**Kick-off: patrol robot for outdoor substations**

Substation operators want gauges read and hot joints found several times a day without sending people into the switchyard. We will build a four-wheeled inspection robot that patrols alone and aims a 30x zoom camera and a thermal imager. Plan on 100 a year.

**Route**
- Follows the yards' magnetic tape, readable from 10 to 50 mm above it, and stops at radio tags.
- Patrols at 1 m/s, crosses 25 mm steps and climbs 15° ramps.
- Passes a 650 mm gate and turns round inside a 900 mm circle.
- At most 100 kg, and 1,050 mm high in any camera position.

**View**
- Both lines of sight at least 700 mm above the ground.
- Endless turning at 60°/s; tilt from 30° below level to straight up at 30°/s.
- Works at night and in rain. Pictures go over the yard's 5.8 GHz network.

**Power**
- 5 hours a charge, then it docks by itself. The yards' chargers suit 36 V batteries and give 15 A.
- The dock's contact block floats 15 mm each way. No contact may stick out on patrol.
- The battery must come out without taking off the camera head or the bodywork.

**Safety and surroundings**
- IP55, up to 45 °C.
- Emergency stop within 0.5 m from patrol speed. The stop control takes a 200 N blow.
- Touching a person anywhere across the front stops it, with under 200 N of push.
- One towing point takes 700 N, and towing works with a flat battery.

We are a small machine builder working in metal. Plastics injection moulds and pressure die-casting dies are out at this volume; simple low-volume tools are acceptable.

---

**What the yard asks of it**

I size the drive at the 100 kg limit (981 N). Three cases load the wheels: turning on the spot, a 25 mm step and a 15° ramp. The camera head gets a 3 g jolt.

**1. Turning inside 900 mm: fixed wheels, four drives**

Car steering cannot turn in its own length. Four steered wheels can, but need four more powered joints and room for the tyres to swing. I use fixed wheels and skid-steer, accepting tyre wear.

Scrubbing sets the torque. With friction 0.8, wheelbase 336 mm and track 450 mm, each wheel needs 0.8 × 981 × 0.168 / (4 × 0.225) × 0.13 = 19 N m. A 450 mm wheelbase would need over 25 N m.

**2. Steps: 260 mm pneumatic tyres**

A driven wheel climbing a 25 mm edge without help from behind needs friction of 0.73 at 260 mm diameter. A 200 mm wheel needs 0.88 and would slip. The step takes 245 N × 0.077 m = 19 N m per front wheel.

**3. Drives in a narrow body**

- A 200 W motor gives 0.64 N m × 35 = 22 N m, about 20 after losses. Peak is 45 N m. With the wheels at 85 rpm the robot does 1.16 m/s.
- The ramp needs (254 + 47 N) × 0.13 / 4 = 10 N m per wheel. The spring brakes hold 22 N m each.
- The chassis is 312 mm wide inside. Two straight motors, 116 mm long, would leave 40 mm each for reducers. Right-angle reducers let the motors stand upright, before and behind the battery.
- The tyre's middle plane lies between the centres of two 6204 bearings, so these carry the wheel's weight and the reducer mainly torque. Of the wheel drive's keys, the one on the reducer's 14 mm shaft is loaded hardest: 45 N m / 7 mm over 2 × 15 mm gives 214 MPa at peak; the C45 coupling yields at about 305 MPa.

**4. Battery low, and out through the floor**

A 36 V, 50 Ah pack holds 1,800 Wh, or 360 W over 5 hours. Electronics and head take about 90 W. Lifting the pack out upwards would mean removing shell and mast. It therefore sits on a tray closing the floor, held by twelve screws. With these out, about 17 kg would drop on the hands below, so two 4 mm catches reach 12 mm under the tray's sides. Each takes half, 83 N, at most 20 mm from its own screw: 83 × 20 / 17.3 = 96 MPa, half the yield strength of 5052-H32. That leaves out the foam pad under the battery: still squeezed from 12 to 10 mm when the tray lands on the catches, it can press the tray down harder than the battery's weight does. That push must be worked out before release, and the catches made thicker or set lower if they can't bear it. They are loosened and turned aside once a lift table has the weight. The chassis is a welded tub of 4 mm 5052.

**5. A mast inside the covers**

Head and pods weigh about 11.4 kg by estimate; 3 g gives 335 N. A load-bearing shell would need thick walls and would creep in the sun. Instead an 8 mm bridge joins the chassis sides and carries four 20 mm square posts. The pedestal's sheet walls only cover them; its lid is clamped between mast and head.

The shell is 2.5 mm ASA, vacuum-formed over one simple tool. A welded sheet shell would need many seams around the fenders. Forming asks for leaning walls: the flanks lean 3 to 4°.

**6. Two pods on one hollow shaft**

A fork around one camera box needs two outer arms and a cable across the joint. I put one pod on each side of the head, 160 mm from its middle. They balance across the pan axis, and their leads run inside the tilt shaft.

Pan and tilt each have the same drive: a NEMA 17 stepper, a single-start worm and a 60-tooth bronze wheel.
- Torque is 0.42 × 60 × 0.37 efficiency = 9.3 N m. Tilt is rated at 6 N m: pods of 6.9 kg, if 40 mm out of balance, need 2.7 N m, and the rest is for wind and seals. Pan is rated at 5 N m.
- The lead angle is 3.6°, against a friction angle near 6°, so the head holds at rest without a brake. Shaking can lower the friction, so the steppers must stay energised while driving. A belt drive would need a brake.
- Two 6007 bearings, 20 mm apart, carry the head. Taken at the tilt axis, the jolt puts 335 × 113 / 20 = 1.9 kN on the upper one, against a static rating near 10 kN.
- A 24-circuit slip ring allows endless turning. A cable loop would have to unwind.

Each pod has a hood and a 3 W lamp. The zoom camera's glass has a wiper.

**7. Contacts that come out only at the dock**

Fixed outside contacts would break the brief's rule. Three copper blades slide 40 mm through a rubber seal and an acetal guide, pushed by a 50 N actuator. Parked, they lie 0.6 mm behind the guide's face; extended, they stand out 39 mm.

**8. Stopping and touching**

The stop button ramps the drives down at 2 m/s²; 0.8 s later the brakes close on standing wheels. Braking at once could tip it: on the ramp, tipping starts at an estimated 2.6 m/s².

A 3 mm plate under the button, on two pillars, takes the blow. At the button's hole, 5.6 N m / 50 mm³ = 112 MPa, which 6061-T6 bears: it yields at about 275 MPa.

Within 0.6 m of an ultrasonic echo the robot creeps at 0.1 m/s with its push limited to 150 N. A soft bumper with a 240 mm contact strip then stops forward travel.

**9. Cables and weather**

One trunk cable climbs the mast to a socket, where the slip ring's lead plugs in. The shell's leads plug in behind the rear service door. Floor sensors hang on rubber mounts 32 mm above the road, with their leads in short bows. Two fans blow out under a rain cowl; air enters through filters behind the side skirts.

**Making**

- Sheet 5052, laser-cut and bent: chassis, pedestal, sensor bar, panels. The edges of the side plates, sensor bar and hoods are brushed by hand, and those of the panels chamfered on the router.
- Turned: 6061 housings and rims, C45 hubs, 42CrMo4 axles, 303 shafts. Shapes start round, with each housing's bearing seats bored in one chucking; spokes, keyseats and flats are milled afterwards.
- Milled 6061: head end plates, bezels, worm brackets.
- Sand-cast A356: head housing, machined where it mates.
- Extruded 6063: pod tubes, with screw ribs along their length.
- Moulded EPDM: bumper, with 1.5° draft. Printed PA12: filter frames.
- Bought: motors, reducers, tyres, battery, cameras, bearings, worm wheels, slip ring, computer and network units. The control and head boards are our own, in FR4.

**Assembly**

1. Weld and coat the chassis; fit floor sensors, dock nose, bumper, drivers and power rail.
2. Fit axles in their housings, then reducers and motors.
3. Fit charging slide, battery straps, equipment plate and control board.
4. Bolt on mast and skirts. Lower the shell, plug its leads through the rear opening, and close the panels.
5. Fit pedestal and plinth; raise the battery from below, fit the two catches, then the tray's screws.
6. Build the head, slide on the pods, plug their leads through the open tails, and set the head on the plinth.
7. Mount wheels and inlet filters.

To take the shell off for service, the head and pedestal come off first; then the deck screws come out, and three plugs, the bar's ultrasonic and lamp leads and the door's own leads are released at the rear opening.

**Check against the brief**

| Target | Verdict |
|---|---|
| 1 m/s | Met: 1.16 m/s |
| 25 mm step | To be tested: it takes 19 N m of 20 and a friction of 0.73, which wet ground may not give; the help of the other two wheels, left out here, must be worked out before release |
| 15° ramp | Met by calculation: 10 N m of 20 |
| Tape and tags | Met for height: 32 mm; tag reading to be tested |
| 650 mm gate | Met: 553 mm over the fenders |
| 900 mm circle | About 800 mm as modelled; open with the full-width bumper. Today's beam and bumper, 61 mm deep, would reach 359 mm from the robot's middle if set just ahead of the tyres, and square ends would sweep 2 × √(276² + 359²) = 906 mm. The ends must be rounded and the circle checked again |
| 1,050 mm height | Met: 952 mm at the worst tilt |
| 100 kg | Estimated 70 kg; to be weighed |
| Sight at 700 mm | Met: 782 mm when level, 720 mm at the windows when tilted 30° down |
| Pan and tilt travel | Met: endless; −30 to +90° |
| Pan and tilt speed | To be tested: 60°/s turns the stepper at 600 rpm, where torque falls |
| Night and rain | To be tested; the thermal window has a hood but no wiper |
| 5.8 GHz pictures | Radio fitted; range to be tested |
| 5 hours | To be tested |
| Docking, 36 V, 15 A | To be tested with the dock: the robot must arrive within the contact block's 15 mm float. Its dock sensors need a steel face on that block, which the buyer has yet to confirm |
| No contact sticking out | Open: 0.6 mm inside as drawn, but the screws' play between floor and blades, 0.25 + 0.25 + 0.2 = 0.7 mm, can use that up. The blades must be made shorter |
| Battery access | Met, but the robot must stand on supports, and about 17 kg comes down with the tray. So that it cannot drop on hands, two catches hold the tray once its screws are out, until a lift table has the weight; their strength stays open until the pad's push is counted |
| IP55, 45 °C | To be tested; the vents are the weak place, and the temperature inside on a 45 °C day is still to be calculated |
| Stop in 0.5 m | 0.34 m by calculation; to be tested |
| 200 N on the stop | Met by calculation for the plate, 112 MPa; the bought button is to be tested |
| Touch stop across the front | Missed: the strip covers the middle 240 mm; about 156 mm on each side relies on ultrasound. Bumper and strip must span all 553 mm, ahead of the tyres and inside the 900 mm circle, and the tow eyes need a new place. The walls must be softer too: if today's 250 mm fold at about 120 N, 553 mm pressed all along would take 265 N |
| Push under 200 N | Missed where no echo returns; near an echo limited to 150 N, to be tested. Thick clothing may return none, and from 1 m/s the robot needs 1² / (2 × 2) = 0.25 m to stop, far more than the bumper yields: a laser scanner safety-rated for outdoor use, rain included, must do the slowing, its place and price still to be worked out |
| 700 N tow, flat battery | To be tested; a rescue socket powers the brake release |
| 100 a year | Met: no injection mould or die-casting die |

The model below still lacks the full-width bumper, the scanner and the shorter blades. I will not release it for building until all three are in and the catches are shown to bear their load: bumper, scanner and catches each keep someone from being hurt.

design.py (build123d, millimetres) builds the pieces and their assembly, and ends with product, the parts list, where each made piece names the folder of its shop programs. Its other words: bodies: what moves as one, the first standing still; joins: how the copies of a body hold; joints: a tree, each at 0 in the pose drawn; stops: copies that meet at the end of a range; couples: gears, screws, belts and cables; rolls: how it runs on the floor; cables: drawn only; order: each copy with the way it comes from, and how far; show: about six seconds of the product at work; along: threaded on before the wire is fixed; yearly: how many are made in a year; spec: the ratings, loads, sizes and flows of such a product; drives: what moves each axis; tools: tool points with their payload; unit: two parts of one bought reducer or screw. Part 1 of 6:

FILE: design.py
"""Four-wheel substation inspection robot. It drives toward -y; its left side is +x."""

import functools
import itertools
import math
from dataclasses import dataclass, replace

from build123d import *


# ---------------------------------------------------------------- standards

PITCH = {2.5: 0.45, 3: 0.5, 4: 0.7, 5: 0.8, 6: 1, 8: 1.25, 20: 1.5}
CORE = {2.5: 2.05, 3: 2.5, 4: 3.3, 5: 4.2, 6: 5, 8: 6.8, 20: 18.5}
CLEAR = {2.5: 2.9, 3: 3.4, 4: 4.5, 5: 5.5, 6: 6.6, 8: 9}
SINK = 2.24  # ISO 10642 head, in diameters
CLINCH = {4: (5.4, 7.9, 2), 5: (6.4, 8.7, 2), 6: (8.7, 11, 4)}  # shank, body, height
KEYS = {5: (5, 3, 14), 6: (6, 3.5, 16), 8: (7, 4, 14)}  # DIN 6885 by width: height, depth in the shaft, length
KEY_ROOF = 0.3
KEY_GRIP = 0.02  # a P9 seat
FINE, RELIEF_W, RELIEF_DEPTH = 1.5, 2.5, 1.1  # pitch of the turned threads, and their relief groove
B6204, B6007, B6905, B6900 = (20, 47, 14), (35, 62, 14), (25, 42, 9), (10, 22, 6)  # bore, outside, width
GASKET, GASKET_SET = 1, 0.8
CORD, THICK_CORD, RING_SET, CRUSH = 1.5, 2, 0.8, 1.4  # O-rings: their cords, the share left when squeezed, and the leg of a corner groove in cords
SHORT_PILLAR, LONG_PILLAR = 45, 50  # stock M5 hex spacers
SEAT_TIGHT = 0.01  # K7 bearing seats in aluminium, on the diameter
EDGE_BREAK = 0.3  # on sheet that is too large or limp to tumble: flat panels are chamfered on the router, and blanks are brushed by hand before they are formed
POINT = math.tan(math.radians(31))  # length of a 118 degree drill's point, in radii
UP, DOWN, LEFT, RIGHT, REAR, FRONT = (0, 0, 1), (0, 0, -1), (1, 0, 0), (-1, 0, 0), (0, 1, 0), (0, -1, 0)
ON_BASE = (Align.CENTER, Align.CENTER, Align.MIN)


def both(size):
    return (size, -size)


def polar(radius, angle):
    return (radius * math.cos(math.radians(angle)), radius * math.sin(math.radians(angle)))


def circle_of(diameter, count, z, start=0):
    return [(*polar(diameter / 2, start + 360 * k / count), z) for k in range(count)]


def grid(*sizes):
    return list(itertools.product(*(s if isinstance(s, (tuple, list)) else (s,) for s in sizes)))


def level(points, z):
    return [(p[0], p[1], z) for p in points]


def frame(origin, x, z):
    return Plane(origin, x_dir=x, z_dir=z).location


@dataclass(frozen=True)
class Holes:
    """A pattern of holes. out points out of the metal; None means square to the z axis."""

    points: list
    out: tuple
    d: float
    depth: float
    tap: bool = False
    ream: bool = False
    blind: bool = False
    sink: float = 0
    counterbore: tuple = (0, 0)
    pitch: float = 0

    @property
    def lead(self):
        return self.pitch or PITCH[self.d]

    @property
    def drill(self):
        if self.tap:
            return self.d - self.pitch if self.pitch else CORE[self.d]
        return round(self.d - 0.2, 1) if self.ream else self.d

    @property
    def drilled(self):
        """Depth of the drill's full diameter."""
        return self.depth + self.blind * (2 * self.lead if self.tap else 0.7 * self.ream)

    @property
    def mouths(self):
        return [(Vector(p), Vector(self.out or (p[0], p[1], 0)).normalized()) for p in self.points]

    def seats(self, rise=0):
        """Where the screws' heads bear."""
        return [Plane(p + n * (rise - self.counterbore[1]), z_dir=n).location for p, n in self.mouths]

    def exits(self):
        """The far ends, facing away."""
        return [Plane(p - n * self.depth, z_dir=-n).location for p, n in self.mouths]


def clearance(points, out, m, depth, **more):
    return Holes(points, out, CLEAR[m], depth, **more)


def sunk(points, out, m, depth):
    return Holes(points, out, CLEAR[m], depth, sink=round(SINK * m, 2))


def tapped(points, out, m, depth, blind=False, **more):
    return Holes(points, out, m, depth, tap=True, blind=blind, **more)


# ---------------------------------------------------------------- stance and pose

TYRE_D, TYRE_W, TRACK, WHEELBASE = 260, 86, 450, 336
AXLE_Z, AXLE_Y = TYRE_D / 2, WHEELBASE / 2
PAN, TILT = 78, 24
WHEEL_TURN = (-30, -8, 15, 40)
PAN_Z = 618  # top of the pedestal
TILT_RISE = 164
POD_X = 160

# ---------------------------------------------------------------- chassis: welded 4 mm aluminium

PLATE, PLATE_BEND = 4, 5
FLOOR_Z, CHASSIS_X, CHASSIS_Y, CHASSIS_TOP, RAMP, LIP = 80, 160, 270, 316.5, 30, 42
END_TOP = CHASSIS_TOP - PLATE  # the end walls reach into the bends of the side plates' lips, and are welded tight there
INNER_X, INNER_Y, FLOOR_TOP = CHASSIS_X - PLATE, CHASSIS_Y - PLATE, FLOOR_Z + PLATE
BELLY_LINE = [(-CHASSIS_Y, END_TOP), (-CHASSIS_Y, FLOOR_Z + RAMP), (RAMP - CHASSIS_Y, FLOOR_Z),
              (CHASSIS_Y - RAMP, FLOOR_Z), (CHASSIS_Y, FLOOR_Z + RAMP), (CHASSIS_Y, END_TOP)]
GUIDE_Y, GUIDE_SCREW_X, TAG_Y, TAG_SCREW_X = AXLE_Y, 70, -210, 30  # inside the tyres' outline, so that they rise with the wheels at a step
SENSOR_DROP, SENSOR_H = 30, 18  # they hang on rubber mounts that yield to a stone, with their faces 32 above the road
SENSOR_Z = FLOOR_Z - SENSOR_DROP
GLAND_H, GLAND_THREAD_L, SENSOR_LEAD_X = 19, 6, 12  # the glands stand inside the floor, so that each lead hangs in a bow beside the mounts and yields with them
INLET_Z, INLET_ROWS, INLET_MAT, INLET_SET, INLET_GRIP = 228, 10, (62, 92), 4.5, 0.5  # air inlets, sheltered by the skirts
FRAME_RIM, FRAME_T, FRAME_TAB, FRAME_WINDOW, FRAME_BAR, RUNNER_L = 4, 7, 40, (54, 26), 3, 50  # each mat lies in a frame that slides down behind the skirt, and out between the tyres
FILTER_SCREW_Y, FILTER_SCREW_Z = 18, 148
HATCH_W, HATCH_LOW = 198, 180  # the notch in each end wall, behind its panel
HANGER_X, HANGER_Y, HANGER_Z = 107, INNER_Y - LONG_PILLAR, 250  # the rail hangs behind the front notch, the control board behind the rear one
RAIL_L, CARRIER, CARRIER_ARM = 226, (130, 90), 16
HORN_X, HORN_TOP, HORN_KNEE, HORN_ROOT = (58, 100), 80, 55, 13  # two horns on the carrier hold the sockets of the shell's leads behind the service door
BREAK_RISE, BREAK_L, BREAK_BACK, BREAK_NUT, PLUG_GRIP, PLUG_L = 66, 16, 8, 4, 7, 34
BREAKS = {"Button loom": (-80, 16, 1, 19), "Driving camera": (69, 12, 1, 15), "Antenna": (91, 6.35, 0.7, 8)}  # x, thread, pitch, nut across flats; M16, M12 and SMA connectors
DRIVER_Y, DRIVER_Z, DRIVER_SCREW = 190, 240, 46
SKIRT_X, SKIRT_T, SKIRT_TOP, SKIRT_NOTCH = 174, 1.5, 296, 52
SKIRT_SPOTS = grid(both(255), 195) + grid(both(100), 282)

# bumper
BEAM_L, BEAM_W, BEAM_H, BEAM_Z = 340, 25, 25, 147
BEAM_FRONT = -CHASSIS_Y - BEAM_W
BEAM_SCREW_X, BEAM_STEP_X, BEAM_STEP = 120, 140, 10  # the tow eyes stand on steps, with their tips 9.5 behind the bumper's face
BUMPER_L, BUMPER_H, BLOCK_L, BLOCK_H, BLOCK_R = 250, 20, 62, 23, 6
BUMPER_W, BUMPER_DRAFT, BUMPER_EDGE = 36, 1.5, 3
TAPE_L, TAPE_H, TAPE_T = 240, 10, 4  # contact strip
BUMPER_WALL, BUMPER_RIB, RIB_GAP = 2, 3, 0.5  # hollow from end to end: a rib under the face trips the strip, then folds with the walls at about 120 N
BUMPER_EAR, BUMPER_SCREW_X, BUMPER_SEAT, BUMPER_SLEEVE = 15, 132, 8, 7  # low ears keep the screws out of the part that yields
EYE_X, TAPE_LEAD_X = 160, 60

# battery and equipment
BATTERY, BATTERY_H, PAD, PAD_SET = 230, 155, 12, 8.8
BATTERY_SOCKET, BATTERY_SOCKET_Z, BATTERY_GRIP, BATTERY_RECESS = (44, 22), 87, (90, 22), 12
WELL, WELL_NOTCH = BATTERY + 2, (50, 264)  # the pack goes in and out through the floor, and its leads through the notches
WELL_COVER, DRAIN_Y = (280, 300), 123  # the battery tray shuts the floor, and presses the pack up into its straps
WELL_SPOTS = grid(both(130), both(140) + both(47)) + grid(both(43), both(140))
CATCH_SPOTS, CATCH_L, CATCH_W, CATCH_DROP = grid(both(148), 0), 26, 12, 6  # two catches, 1.2 below the tray; turned along its sides, they let it pass
BATTERY_Z = FLOOR_Z - GASKET_SET + PAD_SET
STRAP_X, STRAP_W, STRAP_T, STRAP_FOOT, STRAP_SCREW_Y, STUD_Y = 80, 30, 2, 137, 129, 100
STRAP_EAR, STRAP_EAR_DROP = 80, 20  # each strap also hooks over one side of the battery
STRAP_TOP = BATTERY_Z + BATTERY_H + STRAP_T
MOUNT_H, TRAY, TRAY_T = 15, 230, 5
TRAY_Z = STRAP_TOP + MOUNT_H
TRAY_TOP = TRAY_Z + TRAY_T
COMPUTER_AT, ROUTER_AT, RADIO_AT, RELAY_AT = (-62, 8), (62, 12), (62, 73), (62, -62)
CONTROL_L, CONTROL_W, BOARD_T, BOARD_LIFT, BOARD_EDGE = 120, 80, 1.6, 8, 4
CONTROL_PLUGS = {"supply": (-46.5, -34), "coil": (-37, -34), "bumper": (-28, -34), "stop": (-16.5, -34), "front guide": (-2.5, -34), "tag": (11.5, -34), "right sonar": (25.5, -34), "left sonar": (39.5, -34),
                 "battery": (-38, 34), "right fan": (-27, 34), "left fan": (-18, 34), "push rod": (-9, 34), "right dock": (1.5, 34), "left dock": (13, 34), "rear guide": (26, 34), "rear sonar": (40, 34),
                 "right drives": (-54, -18), "computer": (-54, 0), "head": (-54, 18), "pilot lamps": (54, -12), "left drives": (54, 12)}

# charging slide
CHARGE_Y, CHARGE_L, CHARGE_W, CHARGE_T, CHARGE_MOUNT_H = 186, 63, 84, 2, 30
CHARGE_SPOTS = grid(both(20), (198, 226))
CHARGE_Z = FLOOR_TOP + CHARGE_MOUNT_H
ROD_X, ROD_D, ROD_Z, STROKE, PUSH_SCREW_X = 34, 6, 130, 40, 11
CARRIAGE_Y, CARRIAGE_L, CARRIAGE_LOW, BLADE_Z = 191, 16, 121, 143
BLADE_PITCH, BLADE_W, BLADE_T, BLADE_L = 19, 12, 3, 140
BLADE_SLOT, LUG_Y, LUG_T = (60, 11), 21, 1
BLADE_GUIDE, BLADE_GUIDE_T, BLADE_GUIDE_SCREW_X, BLADE_PLAY, BLADE_SQUEEZE = (150, 25), 5, 41, 0.3, 0.1  # play and squeeze are for each side
NOSE_L, NOSE_WINDOW = 55, (62, 13)  # the guide on the nose is the robot's rearmost face, 12 beyond the cowl, and its stop against the dock
DOCK_X, DOCK_Z, DOCK_WELL = 62, BLADE_Z + BLADE_T / 2, 16
DOCK_SENSOR_OUT, DOCK_SENSOR_IN, DOCK_THREAD_L = 5, 25, 12  # the sensors' faces lie 0.8 behind the guide's, and the parked blades 0.6

# mast
BRIDGE_X, BRIDGE_FRONT, BRIDGE_REAR, BRIDGE_T = 144, -100, 120, 8
BRIDGE_TOP = CHASSIS_TOP + BRIDGE_T
BRIDGE_SPOTS = grid(both(132), both(70))
PILLAR_SPOTS, TAIL_SPOTS = grid(both(136), (-88, 108)), grid(both(132), 232)
POST, POST_SPOTS = 20, grid(both(62), both(57))
BRIDGE_WINDOW, BRIDGE_WINDOW_X = 70, 82
TOP_PLATE, TOP_PLATE_T, TRUNK_HOLE = (160, 150), 8, 84
HEAD_SOCKET_Y, PLUG_OUTLET = 26, (22, 0, 15)

# ---------------------------------------------------------------- shell, bar and pedestal

SHELL_WALL, SHELL_LOW, DECK_Z, SHELL_EDGE, CREASE = 2.5, 160, 372, 8, 3
BODY_X, DECK_X, BODY_Y, DECK_Y = 178, 162, 302, 288
BROW_Z, BROW_Y = 356, 256
FENDER_X, FENDER_FLARE, FENDER_Y, FENDER_SWEEP, FENDER_END_Z = 272, 7, 290, 14, 300
FENDER_CROWN, FENDER_R, FENDER_FALL, FENDER_EDGE = 338, 1400, 4, 6
FENDER_LOW, SILL_Z, ARCH_R, RETURN_X, TRIM_R = 242, 212, 128, 181, 6
FOOT_TOP, FOOT_Y, FOOT, FOOT_SPREAD = 392, 17, (214, 202), 14
DECK_OPENING = (168, 152)
PANEL_W, PANEL_H, PANEL_Z, PANEL_T, PANEL_RIM, PANEL_R = 232, 174, 253, 1.5, 18, 8
FOAM, FOAM_SET, THICK_FOAM, THICK_FOAM_SET = 2, 1.4, 5, 3.5
INSERT_D, SLEEVE_FLANGE, DECK_WASHER = 6, 1, 1.5
PANEL_LEAN = math.degrees(math.atan2(BODY_Y - DECK_Y, DECK_Z - SHELL_LOW))
PANEL_Y = BODY_Y - (PANEL_Z - SHELL_LOW) * math.tan(math.radians(PANEL_LEAN))
PANEL_SPOTS = [p for p in grid((0, *both((PANEL_W - PANEL_RIM) / 2)), (0, *both((PANEL_H - PANEL_RIM) / 2))) if any(p)]
PANELS = [Rot(0, 0, turn) * Pos(0, -PANEL_Y, PANEL_Z) * Rot(90 - PANEL_LEAN, 0, 0) for turn in (0, 180)]
VENT, VENT_PITCH, VENT_ROWS, FILTER_T, FAN_LIFT = (48, 4), 8, 5, 6, 6
FAN_X, FAN, FAN_PITCH, FAN_THICK = 50, 60, 50, 25  # 60 mm fan frame
COWL_X, COWL_TOP, COWL_LOW, COWL_DEPTH = 88, 33, -48, 18  # rain cowl over the outlet slots, open below
REAR_SONAR_UP, REAR_SONAR_D, REAR_SONAR_L = 52, 18, 26
ANTENNA_AT = (118, 190)
BUTTON_SPOTS = STOP_AT, SWITCH_AT, RELEASE_AT, RESCUE_AT = grid((-100, -62, -30, 2), 232)
BAR_LEAD_AT, BAR_LEAD_HOLE, BAR_BUSH = (0, -190), 25, (30, 8)  # the leads' bush stands up from the deck as a dam
LOOM_X, LOOM_YS, LOOM_DROP, CLIP_PAD, CLIP_BORE = 100, (150, -125), 8, 20, 11  # the bar's leads run under the deck to the service door
BAFFLE_X, BAFFLE_T, BAFFLE_LOW, STRIP, STRIP_SET = 145, 6, SHELL_LOW + 1, 6, 4.3
LEDGE_Y = BODY_Y - SHELL_WALL - STRIP_SET - 0.25
BUTTON_PLATE, BUTTON_PLATE_T = (284, 56), DECK_Z - SHELL_WALL - CHASSIS_TOP - LONG_PILLAR
BUTTON_D = 22  # IEC 60947-5-1 panel hole

BAR_X, BAR_H, BAR_FRONT, BAR_REAR, BAR_TOP_REAR, BAR_LEAN, BAR_WALL, BAR_EDGE = 158, 82, -240, -112, -200, 20, 2, 4
BAR_SLOPE = math.atan2(BAR_H, BAR_REAR - BAR_TOP_REAR)
BAR_FOOT, SILL_W, SILL_SCREW_X = 28, 18, 46  # the cheeks' feet and two sills make a flange all round
SILL_YS = (BAR_FRONT + BAR_WALL * math.cos(math.radians(BAR_LEAN)) + SILL_W / 2, BAR_REAR - BAR_WALL / math.tan(BAR_SLOPE / 2) - SILL_W / 2)
BAR_SPOTS = grid(both(139), (-222, -140)) + [(x, y) for y in SILL_YS for x in both(SILL_SCREW_X)]
BAR_BROW = BAR_FRONT - BAR_H * math.tan(math.radians(BAR_LEAN))
BAR_LINE = [(BAR_REAR, 0), (BAR_TOP_REAR, BAR_H), (BAR_BROW, BAR_H), (BAR_FRONT, 0)]
BAR_FACE = Pos(0, BAR_FRONT, 0) * Rot(90 + BAR_LEAN, 0, 0)
SONAR_X, SONAR_UP, EYE_UP, PILOT_X, PILOT_UP = 97, 46, 62, 8, 34
EYE_THREAD, PILOT_D, BAR_LEAD_D = 16, 5, 18
SONAR_RING, SONAR_RING_T, SONAR_THREAD, SONAR_D, SONAR_L = 60, 3, 50, 43, 16

PEDESTAL_T, PEDESTAL_R, PEDESTAL_LOW = 2, 5, FOOT_TOP + THICK_FOAM_SET
PEDESTAL_FOOT_X, PEDESTAL_TOP_X, PEDESTAL_Y, PEDESTAL_HEEL = 102, 84, 79, 112
LID_Z = PAN_Z - PEDESTAL_T
POST_L = LID_Z - TOP_PLATE_T - BRIDGE_TOP

# ---------------------------------------------------------------- wheel drive: z runs outward from the reducer's face

RATIO = 35
FLANGE_60, PILOT_60, CIRCLE_60, SHAFT_60 = 60, 50, 70, 14  # 60 mm servo flange
BEVEL_Z, ADAPTER_Y, MOTOR_L = -80, 62, 116
WHEEL_MID = TRACK / 2 - INNER_X
HOUSING_FACE, HOUSING_FLANGE, HOUSING_END, HOUSING_RING = PLATE, 13, 89, 92
HOUSING_D, HOUSING_BARREL, HOUSING_SPIGOT, HOUSING_WAY, HOUSING_CIRCLE = 96, 58, 56.2, 41, 80
INNER_BEARING, OUTER_BEARING = 45, 65
CLIP_Z = OUTER_BEARING + B6204[2]
CLIP_47 = (49.5, 1.75, 1.85)  # DIN 472: groove, ring, groove's width
COUPLING_D, COUPLING_FROM, COUPLING_TO = 28, 4.5, INNER_BEARING - 1
AXLE_FROM, AXLE_COLLAR, STUB_D, STUB_KEY_Z, HUB_KEY_Z = 26, 26, 16, 33.5, 89.5  # square-ended keys: 89 and 50 MPa at rated torque
HUB_SLEEVE, HUB_D, HUB_FLANGE, HUB_END, HUB_CIRCLE, HUB_START = 30, 92, 90, 98, 76, 12
AXLE_END = HUB_END - 0.5
AXLE_WASHER_D, AXLE_WASHER_BORE, AXLE_WASHER_T = 25, 8.5, 6  # hardened: it bridges the hub's bore at 430 MPa under the screw's 12 kN
BEAD_D, RIM_D, RIM_HALF, RIM_LIP, RIM_WALL = 127, 142, 41, 4, 3.5  # 5 inch bead seat, for a 10 x 3.60-5 tyre
WEB_Z, SPLIT_Z, REGISTER_D, REGISTER_H, WEB_HOLE = 82, 92.5, 122, 2, 61
RIM_IN, RIM_OUT = WHEEL_MID - RIM_HALF, WHEEL_MID + RIM_HALF
SPOKES, SPOKE_W, SPOKE_BACK, SPOKE_SCREW_R, BOSS_D, BOSS_Z, BOSS_HOLE, WINDOW_D, WINDOW_R = 4, 11, 99, 54, 42, 105, 26, 116, 5
SPOKE_LINE = (polar(16, 42), (SPOKE_SCREW_R, 0), polar(64, -6.5))
TREAD_BLOCKS = 36
VALVE_ANGLE, VALVE_R, VALVE_Z, VALVE_NOTCH = 45, 45, 81, 8  # the bent valve looks out between two spokes, with room for a pump head of 24

# ---------------------------------------------------------------- worm set, the same for pan and tilt

MODULE, TEETH, WORM_D, PRESSURE, BACKLASH = 1, 60, 16, 20, 0.03
HELIX = math.degrees(math.asin(MODULE / WORM_D))
WORM_LEAD = math.pi * MODULE / math.cos(math.radians(HELIX))
GEAR_D = MODULE * TEETH / math.cos(math.radians(HELIX))
CENTRES = round((GEAR_D + WORM_D) / 2, 2)
GEAR_W, GEAR_BORE, GEAR_HUB, GEAR_HUB_L, GEAR_KEY, GEAR_KEY_Z = 10, 30, 42, 12, 8, -7
GEAR_BACK = -GEAR_W / 2 - GEAR_HUB_L
GEAR_FRONT, MAGNET_RING = GEAR_W / 2 + 1.5, (47, 57, 3)  # a spigot on the wheel's face centres the encoder's ring
GEAR_OUTSIDE, THROAT_R, HOB_R = GEAR_D + 3 * MODULE, WORM_D / 2 - MODULE, WORM_D / 2 + 0.5
GAP_WRAP, GAP_FLARE = 44, 0.4
WORM_THREAD, WORM_COLLAR, WORM_SOCKET, WORM_SCREW_Z = 22, 13, 19, 25
EAR_IN, EAR_OUT, BRACKET_HALF, BRACKET_LOW, BRACKET_BASE, BRACKET_BACK, BRACKET_R = 31, 39, 21, -25, 6, 1.5, 6.5
OUT_OF_MESH = 2.8
WORM_END = EAR_IN + B6900[2]
# Both outer rings slide in their bore. A screwed ring in the far ear pushes the stack against the stepper's pilot with about 50 N, whatever its length within 1 mm, and a nut locks it.
EAR_FAR, WORM_SEAT = 45, B6900[1] + 0.02
ADJUSTER_D, ADJUSTER_PITCH, ADJUSTER_L, ADJUSTER_NOSE, ADJUSTER_RECESS, ADJUSTER_KEY, ADJUSTER_NUT = 24, 1, 13, 3, (18.6, 1), 8, (30, 4)
BRACKET_SPOTS, BRACKET_PINS, DOWEL_DEPTH = grid(both(26), -13), grid(both(35), -6), 4  # the two dowels set the centre distance
DOWEL_SEAT = 3.98  # their through holes in the head's walls: a press fit for ISO 2338 4 m6
NEMA, NEMA_PITCH, NEMA_L, NEMA_SHAFT = 42.3, 31, 40, 5  # NEMA 17 face; its pilot is the bearing's 22
SENSOR_PLATE_T, READER_Y, READER_SCREW_X = 2, 9.5, 7
WORM_AT = Pos(0, -CENTRES, 0)  # from the wheel's centre

# ---------------------------------------------------------------- pan joint: z rises from the pedestal's top

PLINTH_D, PLINTH_H, PLINTH_POCKET, PLINTH_FLOOR, PLINTH_CIRCLE = 140, 24, 112, 6, 100
PLINTH_RING, PLINTH_RING_Z, PLINTH_GROOVE = 136, 20, 2.7
NECK_D, NECK_H, NECK_SCREW_Z, NECK_SCREW_START, NECK_HOLE, NECK_WELL = 156, 51, 14, -26, 46, 86
NECK_LOW, NECK_BORE, NECK_STEP_Z, NECK_LEAD_ANGLE = 0.5, 141, 17, 15  # stepped bore: the O-ring passes the screw holes free, then meets an ISO 3601-2 lead-in
GREASE_Z = 37  # a plugged way to the room under the pan seal, above the first neck screw
SPINDLE_Z, SPINDLE_FLANGE, SPINDLE_FLANGE_T, SPINDLE_CIRCLE, SPINDLE_COLLAR = 30, 70, 7, 58, 42
LOWER_BEARING, SPACER_H = 44, 6
UPPER_BEARING = LOWER_BEARING + B6007[2] + SPACER_H
PAN_SHOULDER = UPPER_BEARING + B6007[2]
PAN_GEAR_Z = PAN_SHOULDER - GEAR_BACK
NUT_Z = PAN_GEAR_Z + GEAR_FRONT
SPINDLE_TOP, SPINDLE_WAY = NUT_Z + 8, 14
CLIP_62 = (65, 2, 2.15)  # DIN 472
PAN_SEAL = (80, 100, 10)
PAN_HUB_LOW, PAN_FLANGE_Z, PAN_FLANGE_D, PAN_CIRCLE, PAN_SPIGOT, PAN_LIP = 39, 53, 106, 94, 70, 56
HEAD_LOW = 60
SLIP_D, SLIP_L, SLIP_CIRCLE, SLIP_ROTOR = 22, 42, 35, 8
QUILL_D, QUILL_BORE, QUILL_NECK, QUILL_L, QUILL_SPIGOT = 12, 6, 3, 11, 8.6
HOSE_D, HOSE_L = 11, 40  # a soft hose, free over 25, turns the slip ring's rotor: 0.6 of offset puts under 2 N on it

# ---------------------------------------------------------------- head: x along the tilt axis, origin on it

HEAD_X, BARREL_R, BOX_Y, HEAD_WALL, HEAD_FLOOR, HEAD_BLEND, HEAD_EDGE = 88, 84, 70, 5, 8.5, 8, 3
HEAD_BASE = HEAD_LOW - TILT_RISE
END_T = 8
END_IN = HEAD_X - END_T
HOUSING_X = END_IN - GASKET_SET
HEAD_PAD_Z, HEAD_PAD_Y = PAN_GEAR_Z + BRACKET_LOW - TILT_RISE, (-56, -16)
RIB_R, RIB_SPOTS = 6, [polar(BARREL_R - 6.5, a) for a in (-10, 55, 125, 190)]
FLOOR_MID = HEAD_BASE + HEAD_FLOOR / 2
END_SPOTS = RIB_SPOTS + grid(both(60), FLOOR_MID)
DOWEL_SPOTS = grid((48, -42), FLOOR_MID)
END_BOSS_D, END_BOSS_H, TILT_SEAL = 52, 7, (25, 35, 5)
KEEPER_D, KEEPER_BORE, KEEPER_T, KEEPER_CIRCLE = 56, 38.5, 0.5, 50  # a keeper shuts the located bearing's outer ring in its seat
KEEPER_SEAT, KEEPER_BOSS_D, KEEPER_Z = KEEPER_D + 0.3, 59, -END_BOSS_H - KEEPER_T  # a rim on the drive end's boss centres it
CLIP_25, CLIP_25_D, CLIP_25_PLAY = (24, 0.64, 0.8), 28.4, 0.06  # spiral ring VSM-25: groove, ring, groove's width; it holds that bearing's inner ring on the shaft
FLOAT_BORE, WAVE_SPRING = B6905[1] + 0.02, (36, 41.5, 1)  # the bearing at the board's end slides in its seat, on a wave spring
SHAFT_SHOULDER, SHAFT_END, SHAFT_BORE, SHAFT_COLLAR = END_IN - END_BOSS_H, 104, 15, (34, 6)
SHAFT_WINDOW, SHAFT_FLAT, SET_SCREW_X, SHAFT_RING = (30, 12), (10, 1), 97, 21
SHAFT_GROOVE = SHAFT_SHOULDER + B6905[2] + CLIP_25[1] + CLIP_25_PLAY  # its outer flank
TILT_GEAR_X = END_IN + BRACKET_LOW
TRIP_D, TRIP_T, TRIP_REACH, TRIP_W, TRIP_R = 44, 8, 42, 12, 4.5
TRIP_X = SHAFT_SHOULDER - 1.5 - TRIP_T / 2
TILT_RANGE = (-30, 90)
TRIP_START = 30  # where the finger stands at the lowest tilt; its edge reaches a switch 2 degrees beyond the range, and a pin 5 beyond
LIMIT_ANGLES, LIMIT_R, LIMIT_SCREW_R, STOP_ANGLES, STOP_R, STOP_D = (19, 161), 34, 49, (8, 172), 31, 6
HEAD_BOARD_L, HEAD_BOARD_W, HEAD_BOARD_Y = 116, 60, -59
STEP_DRIVERS, GAP_PAD, GAP_PAD_T = {"PAN": (-40, -8), "TILT": (40, -8)}, 20, 9  # a pad under each stepper driver leads its 2 W into the end plate
HEAD_PLUGS = {"pan encoder": (-42, 25), "camera pod": (-25, 25), "trunk": (0, 25), "thermal pod": (25, 25), "tilt encoder": (42, 25),
              "upper limit": (53, 10), "lower limit": (-53, 10), "pan stepper": (-53, -8), "tilt stepper": (53, -8)}

# ---------------------------------------------------------------- pods: z along the line of sight, y up, origin on the tilt axis

POD_R, POD_HALF, POD_KNEE, POD_LOW, POD_CHIN, POD_WALL, POD_EDGE = 60, 55, -38, -68, 30, 3.5, 6
POD_FRONT, POD_REAR, CAP_T, CAP_EDGE = 124, -110, 8, 3
BEZEL_Z = POD_FRONT - CAP_T
TUBE_FRONT, TUBE_REAR = BEZEL_Z - GASKET_SET, POD_REAR + CAP_T + GASKET_SET
POD_PAD, POD_PAD_H, POD_RIB_R = 7, 44, 4.5
POD_SPOTS = [polar(POD_R - 6, a) for a in (50, 130)] + grid(both(26), POD_LOW + 7)
POD_FLANGE_D, POD_FLANGE_L, POD_CIRCLE, POD_PILOT, POD_WAY = 50, 15.5, 38, 24, 16
WINDOW, WINDOW_FLANGE, WINDOW_LIP = 72, 78, 3
GERMANIUM_D, GERMANIUM_T, THERMAL_EYE = 36, 3, 32
HOOD_R, HOOD_T, HOOD_LOW, HOOD_REAR, HOOD_TIP, HOOD_CHEEK, HOOD_NOTCH = 62.6, 1.5, 8, -114, 158, 134, 28
HOOD_SCREWS, HOOD_SPACER = (-70, 70), 2.5
LAMP_D, LAMP_Y, LAMP_REAR, LAMP_BODY, LAMP_EDGE = 52, -93, -10, 76, 8
LAMP_THREAD, LAMP_NOSE, LAMP_CAP_D, LAMP_CAP_L, LAMP_EYE = 45, 10, 49.5, 16, 36
LED_D, LED_L, LAMP_GLASS, LAMP_RING = 36, 22, (43, 3), 36
LAMP_SCREWS, LAMP_LEAD_Z = (16, 34), 50
RETAINER_D, RETAINER_HOLE, RETAINER_T, RETAINER_CIRCLE = 93, 62, 2, 86
SHELF_Y, SHELF_W, SHELF_L = -43, 44, 205
SHELF_POST_X, SHELF_POST_Z, SHELF_POST_L = 13, -136, SHELF_Y - POD_LOW - POD_PAD  # two posts screw the shelf's tail to the tube
CAMERA_SCREWS, CODEC_Z, CODEC_SCREW, CODEC_SOCKET = grid(both(15), (-30, -80)), -178, 16, (0, 24, -12)

# wiper: a leaf spring presses the blade with 1 N through a pin at its middle
WIPER_AT, WIPER_SHAFT, WIPER_SCREWS, WIPER_PARK, WIPER_SWEEP = (-40, -20), 6, (-8.5, -16.5), -12, 82
WIPER_Z, WIPER_REACH, WIPER_W, WIPER_T, WIPER_BEND = CAP_T + 2.5, 45, 4, 0.5, 2
WIPER_KNEE, WIPER_RISE, WIPER_RAMP, WIPER_FREE = 7.5, 5.5, 30, 6  # the upper bend is made 6 degrees further than it sits
WIPER_L, WIPER_PRESS, WIPER_ROCK, WIPER_PIN, YOKE_L, HOLDER_T = 52, 0.1, 0.3, (1.5, 10), 6, 4
WIPER_LIP = [(0.15, 0), (0.4, 1.4), (1.5, 1.4), (1.5, 2), (-1.5, 2), (-1.5, 1.4), (-0.4, 1.4), (-0.15, 0)]
YOKE_W = WIPER_W + 2 * WIPER_BEND
HOLDER_Z = CAP_T - WIPER_PRESS + WIPER_LIP[3][1]
WIPER_PIN_Z = HOLDER_Z + HOLDER_T / 2

# ---------------------------------------------------------------- hole patterns

STRAP_FEET = sunk([(s * STRAP_X, s * y, FLOOR_Z) for s in both(1) for y in both(STRAP_SCREW_Y)], DOWN, 5, PLATE)
WELL_NUTS = Holes(level(WELL_SPOTS + CATCH_SPOTS, FLOOR_Z), DOWN, CLINCH[5][0], PLATE)
CATCH_HOLE = clearance([(0, 0, -PLATE)], DOWN, 5, PLATE)
WELL_COVER_HOLES = clearance(level(WELL_SPOTS, -PLATE), DOWN, 5, PLATE)
DRAIN_TAPS = tapped(grid(0, both(DRAIN_Y), -PLATE), DOWN, 8, PLATE)
GUIDE_HOLES = clearance(grid(both(GUIDE_SCREW_X), both(GUIDE_Y), FLOOR_TOP), UP, 5, PLATE)
TAG_HOLES = clearance(grid(both(TAG_SCREW_X), TAG_Y, FLOOR_TOP), UP, 5, PLATE)
FLOOR_LEADS = tapped(grid(0, (TAG_Y, *both(GUIDE_Y)), FLOOR_Z), DOWN, 12, PLATE, pitch=FINE)
CHARGE_HOLES = clearance(level(CHARGE_SPOTS, FLOOR_Z), DOWN, 5, PLATE)
BEAM_HOLES = clearance(grid(both(BEAM_SCREW_X), -INNER_Y, BEAM_Z), REAR, 6, PLATE)
TAPE_LEAD = Holes([(TAPE_LEAD_X, -INNER_Y, BEAM_Z)], REAR, 7, PLATE)
HANGER_NUTS = [Holes(grid(both(HANGER_X), -s * INNER_Y, HANGER_Z), (0, s, 0), CLINCH[5][0], PLATE) for s in both(1)]
DOCK_LEADS = Holes(grid(both(DOCK_X), INNER_Y, DOCK_Z), FRONT, TAPE_LEAD.d, PLATE)
NOSE_HOLES = clearance(grid(both(BLADE_GUIDE_SCREW_X), INNER_Y, DOCK_Z), FRONT, 5, PLATE)

REDUCER_SPOTS = circle_of(CIRCLE_60, 4, 0, 45)
HOUSING_SPOTS = [(*polar(HOUSING_CIRCLE / 2, a), 0) for a in (0, 90, 180)]


def on_side(spots):
    return [(CHASSIS_X, y + p[0], AXLE_Z + p[1]) for y in both(AXLE_Y) for p in spots]


AXLE_WAYS = Holes(on_side([(0, 0)]), LEFT, HOUSING_SPIGOT + 0.3, PLATE)
SIDE_REDUCER_HOLES = clearance(on_side(REDUCER_SPOTS), LEFT, 5, PLATE)
HOUSING_NUTS = Holes(on_side(HOUSING_SPOTS), LEFT, CLINCH[6][0], PLATE)
DRIVER_HOLES = clearance([(CHASSIS_X, y + u, DRIVER_Z) for y in both(DRIVER_Y) for u in both(DRIVER_SCREW)], LEFT, 4, PLATE)
SKIRT_POSTS = Holes([(CHASSIS_X, *p) for p in SKIRT_SPOTS], LEFT, 7.1, PLATE)
FILTER_NUTS = Holes(grid(CHASSIS_X, both(FILTER_SCREW_Y), FILTER_SCREW_Z), LEFT, CLINCH[4][0], PLATE)
FILTER_HOLES = clearance(grid(both(FILTER_SCREW_Y), FILTER_SCREW_Z - INLET_Z, FRAME_T), UP, 4, FRAME_T)
LIP_NUTS = Holes(level(BRIDGE_SPOTS[:2], CHASSIS_TOP), UP, CLINCH[6][0], PLATE)
TAIL_NUTS = Holes(grid(TAIL_SPOTS[0][0], both(TAIL_SPOTS[0][1]), CHASSIS_TOP), UP, CLINCH[5][0], PLATE)  # at both ends, so that one plate serves either side
SKIRT_HOLES = clearance([(SKIRT_X + SKIRT_T, *p) for p in SKIRT_SPOTS], LEFT, 4, SKIRT_T)

BEAM_TAPS = tapped([(p[0], BEAM_W / 2, 0) for p in BEAM_HOLES.points], REAR, 6, 15, True)
BEAM_LEAD = Holes([(TAPE_LEAD_X, BEAM_W / 2, 0)], REAR, TAPE_LEAD.d, BEAM_W)
BUMPER_TAPS = tapped(grid(both(BUMPER_SCREW_X), -BEAM_W / 2, 0), FRONT, 5, 15, True)
EYE_TAPS = tapped(grid(both(EYE_X), BEAM_STEP - BEAM_W / 2, 0), FRONT, 8, BEAM_W - BEAM_STEP)
BUMPER_HOLES = Holes(grid(both(BUMPER_SCREW_X), 0, BUMPER_SEAT), UP, BUMPER_SLEEVE - 0.2, BUMPER_SEAT)

STRAP_NUTS = Holes(grid(0, both(STRAP_SCREW_Y), FLOOR_TOP), DOWN, CLINCH[5][0], STRAP_T)
STRAP_STUDS = Holes(grid(0, both(STUD_Y), STRAP_TOP), UP, 4, STRAP_T)
TRAY_HOLES = clearance(grid(both(STRAP_X), both(STUD_Y), TRAY_T), UP, 4, TRAY_T)
COMPUTER_SPOTS, UNIT_SPOTS = grid(both(38), both(60)), grid(both(35), 0)
UNIT_HOLES = clearance([(x + u, y + v, 0) for (x, y), spots in ((COMPUTER_AT, COMPUTER_SPOTS), *((at, UNIT_SPOTS) for at in (ROUTER_AT, RADIO_AT, RELAY_AT))) for u, v in spots], DOWN, 4, TRAY_T)
CONTROL_HOLES = Holes(grid(both(CONTROL_L / 2 - BOARD_EDGE), both(CONTROL_W / 2 - BOARD_EDGE), BOARD_T), UP, 3.2, BOARD_T)
CONTROL_TAPS = tapped(level(CONTROL_HOLES.points, 0), UP, 3, PLATE)
CARRIER_HOLES = clearance(grid(both(HANGER_X), 0, -PLATE), DOWN, 5, PLATE)
BREAK_HOLES = {name: Holes([(x, -BREAK_RISE, -PLATE)], DOWN, round(d + 0.3, 1), PLATE) for name, (x, d, _, _) in BREAKS.items()}
TRAY_DUCT_HOLES = clearance(grid(0, both(80), TRAY_T), UP, 4, TRAY_T)

CHARGE_FEET = clearance(level(CHARGE_HOLES.points, CHARGE_Z + CHARGE_T), UP, 5, CHARGE_T)
ROD_FRONT = clearance(grid(both(ROD_X), CHARGE_Y, ROD_Z), FRONT, 3, CHARGE_T)
ROD_REAR = clearance(grid(both(ROD_X), CHARGE_Y + CHARGE_L, ROD_Z), REAR, 3, CHARGE_T)
PUSH_WAY = Holes([(0, CHARGE_Y, ROD_Z)], FRONT, 9, CHARGE_T)
PUSH_HOLES = clearance(grid(both(PUSH_SCREW_X), CHARGE_Y + CHARGE_T, ROD_Z), REAR, 3, CHARGE_T)
ROD_L = CHARGE_L - 2 * CHARGE_T
ROD_TAPS = [tapped([(0, 0, ROD_L)], UP, 3, 8, True), tapped([(0, 0, 0)], DOWN, 3, 8, True)]
CARRIAGE_H = BLADE_Z - CARRIAGE_LOW
CARRIAGE_WAYS = Holes(grid(both(ROD_X), CARRIAGE_L, ROD_Z - CARRIAGE_LOW), REAR, ROD_D + 0.1, CARRIAGE_L, ream=True)
CARRIAGE_HOLE = clearance([(0, CARRIAGE_L, ROD_Z - CARRIAGE_LOW)], REAR, 4, CARRIAGE_L)
BLADE_XS, BLADE_SCREW_Y = (-BLADE_PITCH, 0, BLADE_PITCH), (4.5, 11.5)
BLADE_TAPS = tapped(grid(BLADE_XS, BLADE_SCREW_Y, CARRIAGE_H), UP, 3, 7.8, True)
BLADE_HOLES = clearance(grid(0, BLADE_SCREW_Y, BLADE_T), UP, 3, BLADE_T)
LUG_TAP = tapped([(0, LUG_Y, BLADE_T)], UP, 3, BLADE_T)
BLADE_GUIDE_HOLES = sunk(grid(both(BLADE_GUIDE_SCREW_X), 0, BLADE_GUIDE_T), UP, 5, BLADE_GUIDE_T)
BLADE_GUIDE_TAPS = tapped(level(BLADE_GUIDE_HOLES.points, NOSE_L), UP, 5, 12, True)
BLADE_SEAL_HOLES = clearance(level(BLADE_GUIDE_HOLES.points, GASKET), UP, 5, GASKET)
NOSE_TAPS = tapped(level(BLADE_GUIDE_HOLES.points, 0), DOWN, 5, 13, True)
DOCK_TAPS = tapped(grid(both(DOCK_X), 0, NOSE_L), UP, 8, DOCK_THREAD_L, pitch=1)
DOCK_WAYS = Holes(level(DOCK_TAPS.points, 0), DOWN, 9, NOSE_L - DOCK_THREAD_L, blind=True)

BRIDGE_HOLES = clearance(level(BRIDGE_SPOTS, BRIDGE_T), UP, 6, BRIDGE_T)
POST_FEET = clearance(level(POST_SPOTS, 0), DOWN, 6, BRIDGE_T)
PILLAR_TAPS = tapped(level(PILLAR_SPOTS, BRIDGE_T), UP, 5, BRIDGE_T)
SOCKET_TAP = tapped([(0, 0, BRIDGE_T)], UP, 20, BRIDGE_T, pitch=1.5)
POST_TAPS = [tapped([(0, 0, POST_L)], UP, 6, 18, True), tapped([(0, 0, 0)], DOWN, 6, 18, True)]
HEAD_SOCKET_TAP = replace(SOCKET_TAP, points=[(0, HEAD_SOCKET_Y, TOP_PLATE_T)], depth=TOP_PLATE_T)
POST_HEADS = sunk(level(POST_SPOTS, TOP_PLATE_T), UP, 6, TOP_PLATE_T)
PLINTH_TAPS = tapped(circle_of(PLINTH_CIRCLE, 4, TOP_PLATE_T, 45), UP, 6, TOP_PLATE_T)

DECK_SCREWS = clearance(level(PILLAR_SPOTS, DECK_Z), UP, 5, SHELL_WALL)
TAIL_SCREWS = Holes(level(TAIL_SPOTS, DECK_Z), UP, 7, SHELL_WALL)  # wide, for the shell's growth in the sun
BUTTON_PLATE_HOLES = [clearance(level(TAIL_SPOTS, 0), UP, 5, BUTTON_PLATE_T), Holes(level(BUTTON_SPOTS, 0), UP, BUTTON_D + 0.5, BUTTON_PLATE_T)]
DECK_BAR_HOLES = Holes(level(BAR_SPOTS, DECK_Z), UP, INSERT_D + 0.5, SHELL_WALL)
BAR_NUTS = Holes(level(BAR_SPOTS[:2], 0), DOWN, CLINCH[4][0], BAR_WALL)
SILL_NUTS = replace(BAR_NUTS, points=grid(both(SILL_SCREW_X), 0, 0))
DECK_WAYS = [Holes(level(spots, DECK_Z), UP, d, SHELL_WALL) for spots, d in (([ANTENNA_AT], 12.5), (BUTTON_SPOTS, BUTTON_D + 0.5), ([BAR_LEAD_AT], BAR_LEAD_HOLE))]
PANEL_INSERTS = [Holes([tuple((at * Pos(*p)).position) for p in PANEL_SPOTS], tuple(Plane(at).z_dir), INSERT_D, SHELL_WALL) for at in PANELS]
PANEL_HOLES = clearance(level(PANEL_SPOTS, PANEL_T), UP, 4, PANEL_T)
FAN_HOLES = clearance(grid(both(FAN_PITCH / 2), both(FAN_PITCH / 2), FAN_THICK), UP, 4, FAN_THICK)
FAN_POSTS = Holes([(x + p[0], p[1], PANEL_T) for x in both(FAN_X) for p in FAN_HOLES.points], UP, SKIRT_POSTS.d, PANEL_T)
REAR_SONAR_WAY = Holes([(0, REAR_SONAR_UP, PANEL_T)], UP, REAR_SONAR_D + 0.5, PANEL_T)

HOUSING_HOLES = clearance(level(HOUSING_SPOTS, HOUSING_FLANGE), UP, 6, HOUSING_FLANGE - HOUSING_FACE)
REDUCER_HOLES = clearance(level(REDUCER_SPOTS, HOUSING_FLANGE), UP, 5, HOUSING_FLANGE - HOUSING_FACE)
REDUCER_TAPS = tapped(REDUCER_SPOTS, UP, 5, 10)
ADAPTER_TAPS = tapped([(p[0], ADAPTER_Y, BEVEL_Z + p[1]) for p in REDUCER_SPOTS], REAR, 5, 10)
MOTOR_HOLES = clearance(level(REDUCER_SPOTS, 7), UP, 5, 7)
AXLE_TAP = tapped([(0, 0, AXLE_END)], UP, 8, 18, True)
HUB_TAPS = tapped(circle_of(HUB_CIRCLE, 4, HUB_END, HUB_START), UP, 8, HUB_END - HUB_FLANGE)
WEB_HOLES = clearance(level(HUB_TAPS.points, WEB_Z), DOWN, 8, HUB_FLANGE - WEB_Z)
RIM_HOLES = clearance(circle_of(2 * SPOKE_SCREW_R, SPOKES, WEB_Z), DOWN, 5, SPLIT_Z - WEB_Z)
RIM_TAPS = tapped(level(RIM_HOLES.points, SPLIT_Z), DOWN, 5, 10, True)

GEAR_SET_TAP = tapped([(0, GEAR_HUB / 2, GEAR_BACK + 7.5)], None, 4, (GEAR_HUB - GEAR_BORE) / 2 + 0.5)
WORM_SET_TAP = tapped([(WORM_COLLAR / 2, 0, WORM_SCREW_Z)], None, 3, WORM_COLLAR / 2 - 1.5)
NEMA_SPOTS = grid(both(NEMA_PITCH / 2), both(NEMA_PITCH / 2))
STEPPER_HOLES = clearance([(EAR_IN, *p) for p in NEMA_SPOTS], RIGHT, 3, EAR_OUT - EAR_IN)
DRIVER_WAYS = Holes([(-EAR_FAR, *p) for p in NEMA_SPOTS], RIGHT, 6.5, EAR_FAR - EAR_IN)
ADJUSTER_TAP = tapped([(-EAR_FAR, 0, 0)], RIGHT, ADJUSTER_D, 6, True, pitch=ADJUSTER_PITCH)
BRACKET_TAPS = tapped(level(BRACKET_SPOTS, BRACKET_LOW), DOWN, 4, BRACKET_BASE)
BRACKET_DOWELS = Holes(level(BRACKET_PINS, BRACKET_LOW), DOWN, 4.02, DOWEL_DEPTH + 1, ream=True, blind=True)
EAR_TAPS = tapped(grid(both((EAR_IN + EAR_OUT) / 2), 0, BRACKET_HALF), UP, 3, 7, True)
STEPPER_TAPS = tapped(level(NEMA_SPOTS, 0), UP, 3, 5)
SENSOR_PLATE_HOLES = clearance(level(EAR_TAPS.points, SENSOR_PLATE_T), UP, 3, SENSOR_PLATE_T)
READER_HOLES = clearance(grid(both(READER_SCREW_X), READER_Y, SENSOR_PLATE_T), UP, 2.5, SENSOR_PLATE_T)
READER_TAPS = tapped(grid(both(READER_SCREW_X), 0, 0), UP, 2.5, 6)
QUILL_HOLE = Holes([(0, CENTRES, SENSOR_PLATE_T)], UP, QUILL_D, SENSOR_PLATE_T, ream=True)

PLINTH_HOLES = clearance(level(PLINTH_TAPS.points, PLINTH_FLOOR), UP, 6, PLINTH_FLOOR)
PLINTH_SIDE_TAPS = tapped(circle_of(NECK_BORE, 3, NECK_SCREW_Z, NECK_SCREW_START), None, 5, 9.5, True)
NECK_SIDE_HOLES = sunk(circle_of(NECK_D, 3, NECK_SCREW_Z, NECK_SCREW_START), None, 5, (NECK_D - NECK_BORE) / 2 + 0.5)
GREASE_TAP = tapped(circle_of(NECK_D, 1, GREASE_Z, NECK_SCREW_START), None, 6, 8, True)
GREASE_WAY = Holes(GREASE_TAP.points, None, 4, (NECK_D - NECK_WELL) / 2 + 0.5)
NECK_HOLES = clearance(circle_of(SPINDLE_CIRCLE, 4, PLINTH_H, 45), DOWN, 5, SPINDLE_Z - PLINTH_H)

SPINDLE_TAPS = tapped(level(NECK_HOLES.points, SPINDLE_Z), DOWN, 5, SPINDLE_FLANGE_T)
SLIP_TAPS = tapped(circle_of(SLIP_CIRCLE, 3, SPINDLE_Z), DOWN, 3, 6.5, True)
SLIP_HOLES = clearance(level(SLIP_TAPS.points, -2.5), DOWN, 3, 2.5)
PAN_HUB_HOLES = sunk(circle_of(PAN_CIRCLE, 6, PAN_FLANGE_Z, 30), DOWN, 4, HEAD_LOW - PAN_FLANGE_Z)

HEAD_FLOOR_T = HEAD_PAD_Z - HEAD_BASE
HEAD_HUB_TAPS = tapped(level(PAN_HUB_HOLES.points, HEAD_BASE), DOWN, 4, HEAD_FLOOR_T)
HEAD_BRACKET_HOLES = clearance([(x, y - CENTRES, HEAD_BASE) for x, y in BRACKET_SPOTS], DOWN, 4, HEAD_FLOOR_T)
HEAD_BRACKET_DOWELS = Holes([(x, y - CENTRES, HEAD_BASE) for x, y in BRACKET_PINS], DOWN, DOWEL_SEAT, HEAD_FLOOR_T, ream=True)
HEAD_END_TAPS = [tapped([(s * HOUSING_X, *p) for p in END_SPOTS], (s, 0, 0), 4, 10, True) for s in both(1)]
HEAD_DOWELS = [Holes([(s * HOUSING_X, s * y, z) for y, z in DOWEL_SPOTS], (s, 0, 0), 4, 7, ream=True, blind=True) for s in both(1)]
END_HOLES = sunk(level(END_SPOTS, END_T), UP, 4, END_T)
END_DOWELS = Holes(level(DOWEL_SPOTS, 0), DOWN, 4.05, 5, ream=True, blind=True)
END_BRACKET_HOLES = clearance([(CENTRES - y, x, END_T) for x, y in BRACKET_SPOTS], UP, 4, END_T)
END_BRACKET_DOWELS = Holes([(CENTRES - y, x, END_T) for x, y in BRACKET_PINS], UP, DOWEL_SEAT, END_T, ream=True)
KEEPER_TAPS = tapped(circle_of(KEEPER_CIRCLE, 3, -END_BOSS_H, 60), DOWN, 3, 7, True)
KEEPER_HOLES = clearance(level(KEEPER_TAPS.points, 0), DOWN, 3, KEEPER_T)
HEAD_BOARD_HOLES = Holes(grid(both(HEAD_BOARD_L / 2 - BOARD_EDGE), both(HEAD_BOARD_W / 2 - BOARD_EDGE), BOARD_T), UP, 3.2, BOARD_T)
END_BOARD_TAPS = tapped([(p[0], HEAD_BOARD_Y + p[1], 0) for p in HEAD_BOARD_HOLES.points], DOWN, 3, 5, True)
END_LIMIT_TAPS = tapped([(*polar(LIMIT_SCREW_R, a), 0) for a in LIMIT_ANGLES], DOWN, 3, 5, True)
END_STOP_HOLES = Holes([(*polar(STOP_R, a), 0) for a in STOP_ANGLES], DOWN, STOP_D - 0.02, END_T, ream=True)
TRIP_TURN = TRIP_START - TILT_RANGE[0]
TRIP_SET_TAP = tapped([(*polar(TRIP_D / 2, -90 - TRIP_TURN), TRIP_T / 2)], None, 4, (TRIP_D - GEAR_BORE) / 2 + 0.5)

POD_FLANGE_SPOTS = circle_of(POD_CIRCLE, 4, 0, 45)
POD_FLANGE_HOLES = clearance(level(POD_FLANGE_SPOTS, -POD_FLANGE_L), DOWN, 4, POD_FLANGE_L, counterbore=(7.5, 6))
POD_SET_TAPS = tapped([(*polar(POD_FLANGE_D / 2, a), SET_SCREW_X - POD_X + POD_HALF) for a in (0, 90)], None, 6, (POD_FLANGE_D - B6905[0]) / 2 + 0.6)
TUBE_END_TAPS = [tapped(level(POD_SPOTS, z), way, 3, 9, True) for z, way in ((TUBE_FRONT, UP), (TUBE_REAR, DOWN))]
HOOD_TAPS = tapped(grid(0, POD_R, HOOD_SCREWS), REAR, 4, 11)
LAMP_TAPS = tapped(grid(0, POD_LOW, [LAMP_REAR + z for z in LAMP_SCREWS]), FRONT, 4, POD_PAD)
LAMP_WAY = Holes([(0, POD_LOW, LAMP_REAR + LAMP_LEAD_Z)], FRONT, 6, POD_PAD)
SHELF_POST_HOLES = sunk(grid(both(SHELF_POST_X), POD_LOW, BEZEL_Z + SHELF_POST_Z), FRONT, 4, POD_PAD)


def tube_side_holes(side):
    """side: which way along x the tilt shaft lies."""
    return [tapped([(side * POD_HALF, p[0], p[1]) for p in POD_FLANGE_SPOTS], (side, 0, 0), 4, POD_PAD),
            Holes([(side * POD_HALF, 0, 0)], (side, 0, 0), POD_PILOT, POD_PAD, sink=POD_PILOT + 2 * CRUSH * CORD)]


CAP_HOLES = sunk(level(POD_SPOTS, CAP_T), UP, 3, CAP_T)
RETAINER_TAPS = tapped([(*polar(RETAINER_CIRCLE / 2, a), 0) for a in (35, 145, 232, 308)], DOWN, 3, 5, True)
RETAINER_HOLES = clearance(level(RETAINER_TAPS.points, -RETAINER_T), DOWN, 3, RETAINER_T)
WIPER_WAY = Holes([(*WIPER_AT, 0)], DOWN, WIPER_SHAFT + 0.2, CAP_T, counterbore=(8.5, 2))
WIPER_HOLES = sunk([(WIPER_AT[0], WIPER_AT[1] + y, CAP_T) for y in WIPER_SCREWS], UP, 3, CAP_T)
WIPER_TAPS = tapped(grid(0, WIPER_SCREWS, 0), UP, 3, 6)
HOLDER_HOLE = Holes([(0, YOKE_W / 2 - 0.2, HOLDER_T / 2)], REAR, WIPER_PIN[0] - 0.02, YOKE_W - 0.4, ream=True)
CAMERA_HOLES = clearance([(x, SHELF_Y - RETAINER_T, z) for x, z in CAMERA_SCREWS], FRONT, 3, RETAINER_T)
CAMERA_TAPS = tapped([(x, SHELF_Y, z) for x, z in CAMERA_SCREWS], FRONT, 3, 6)
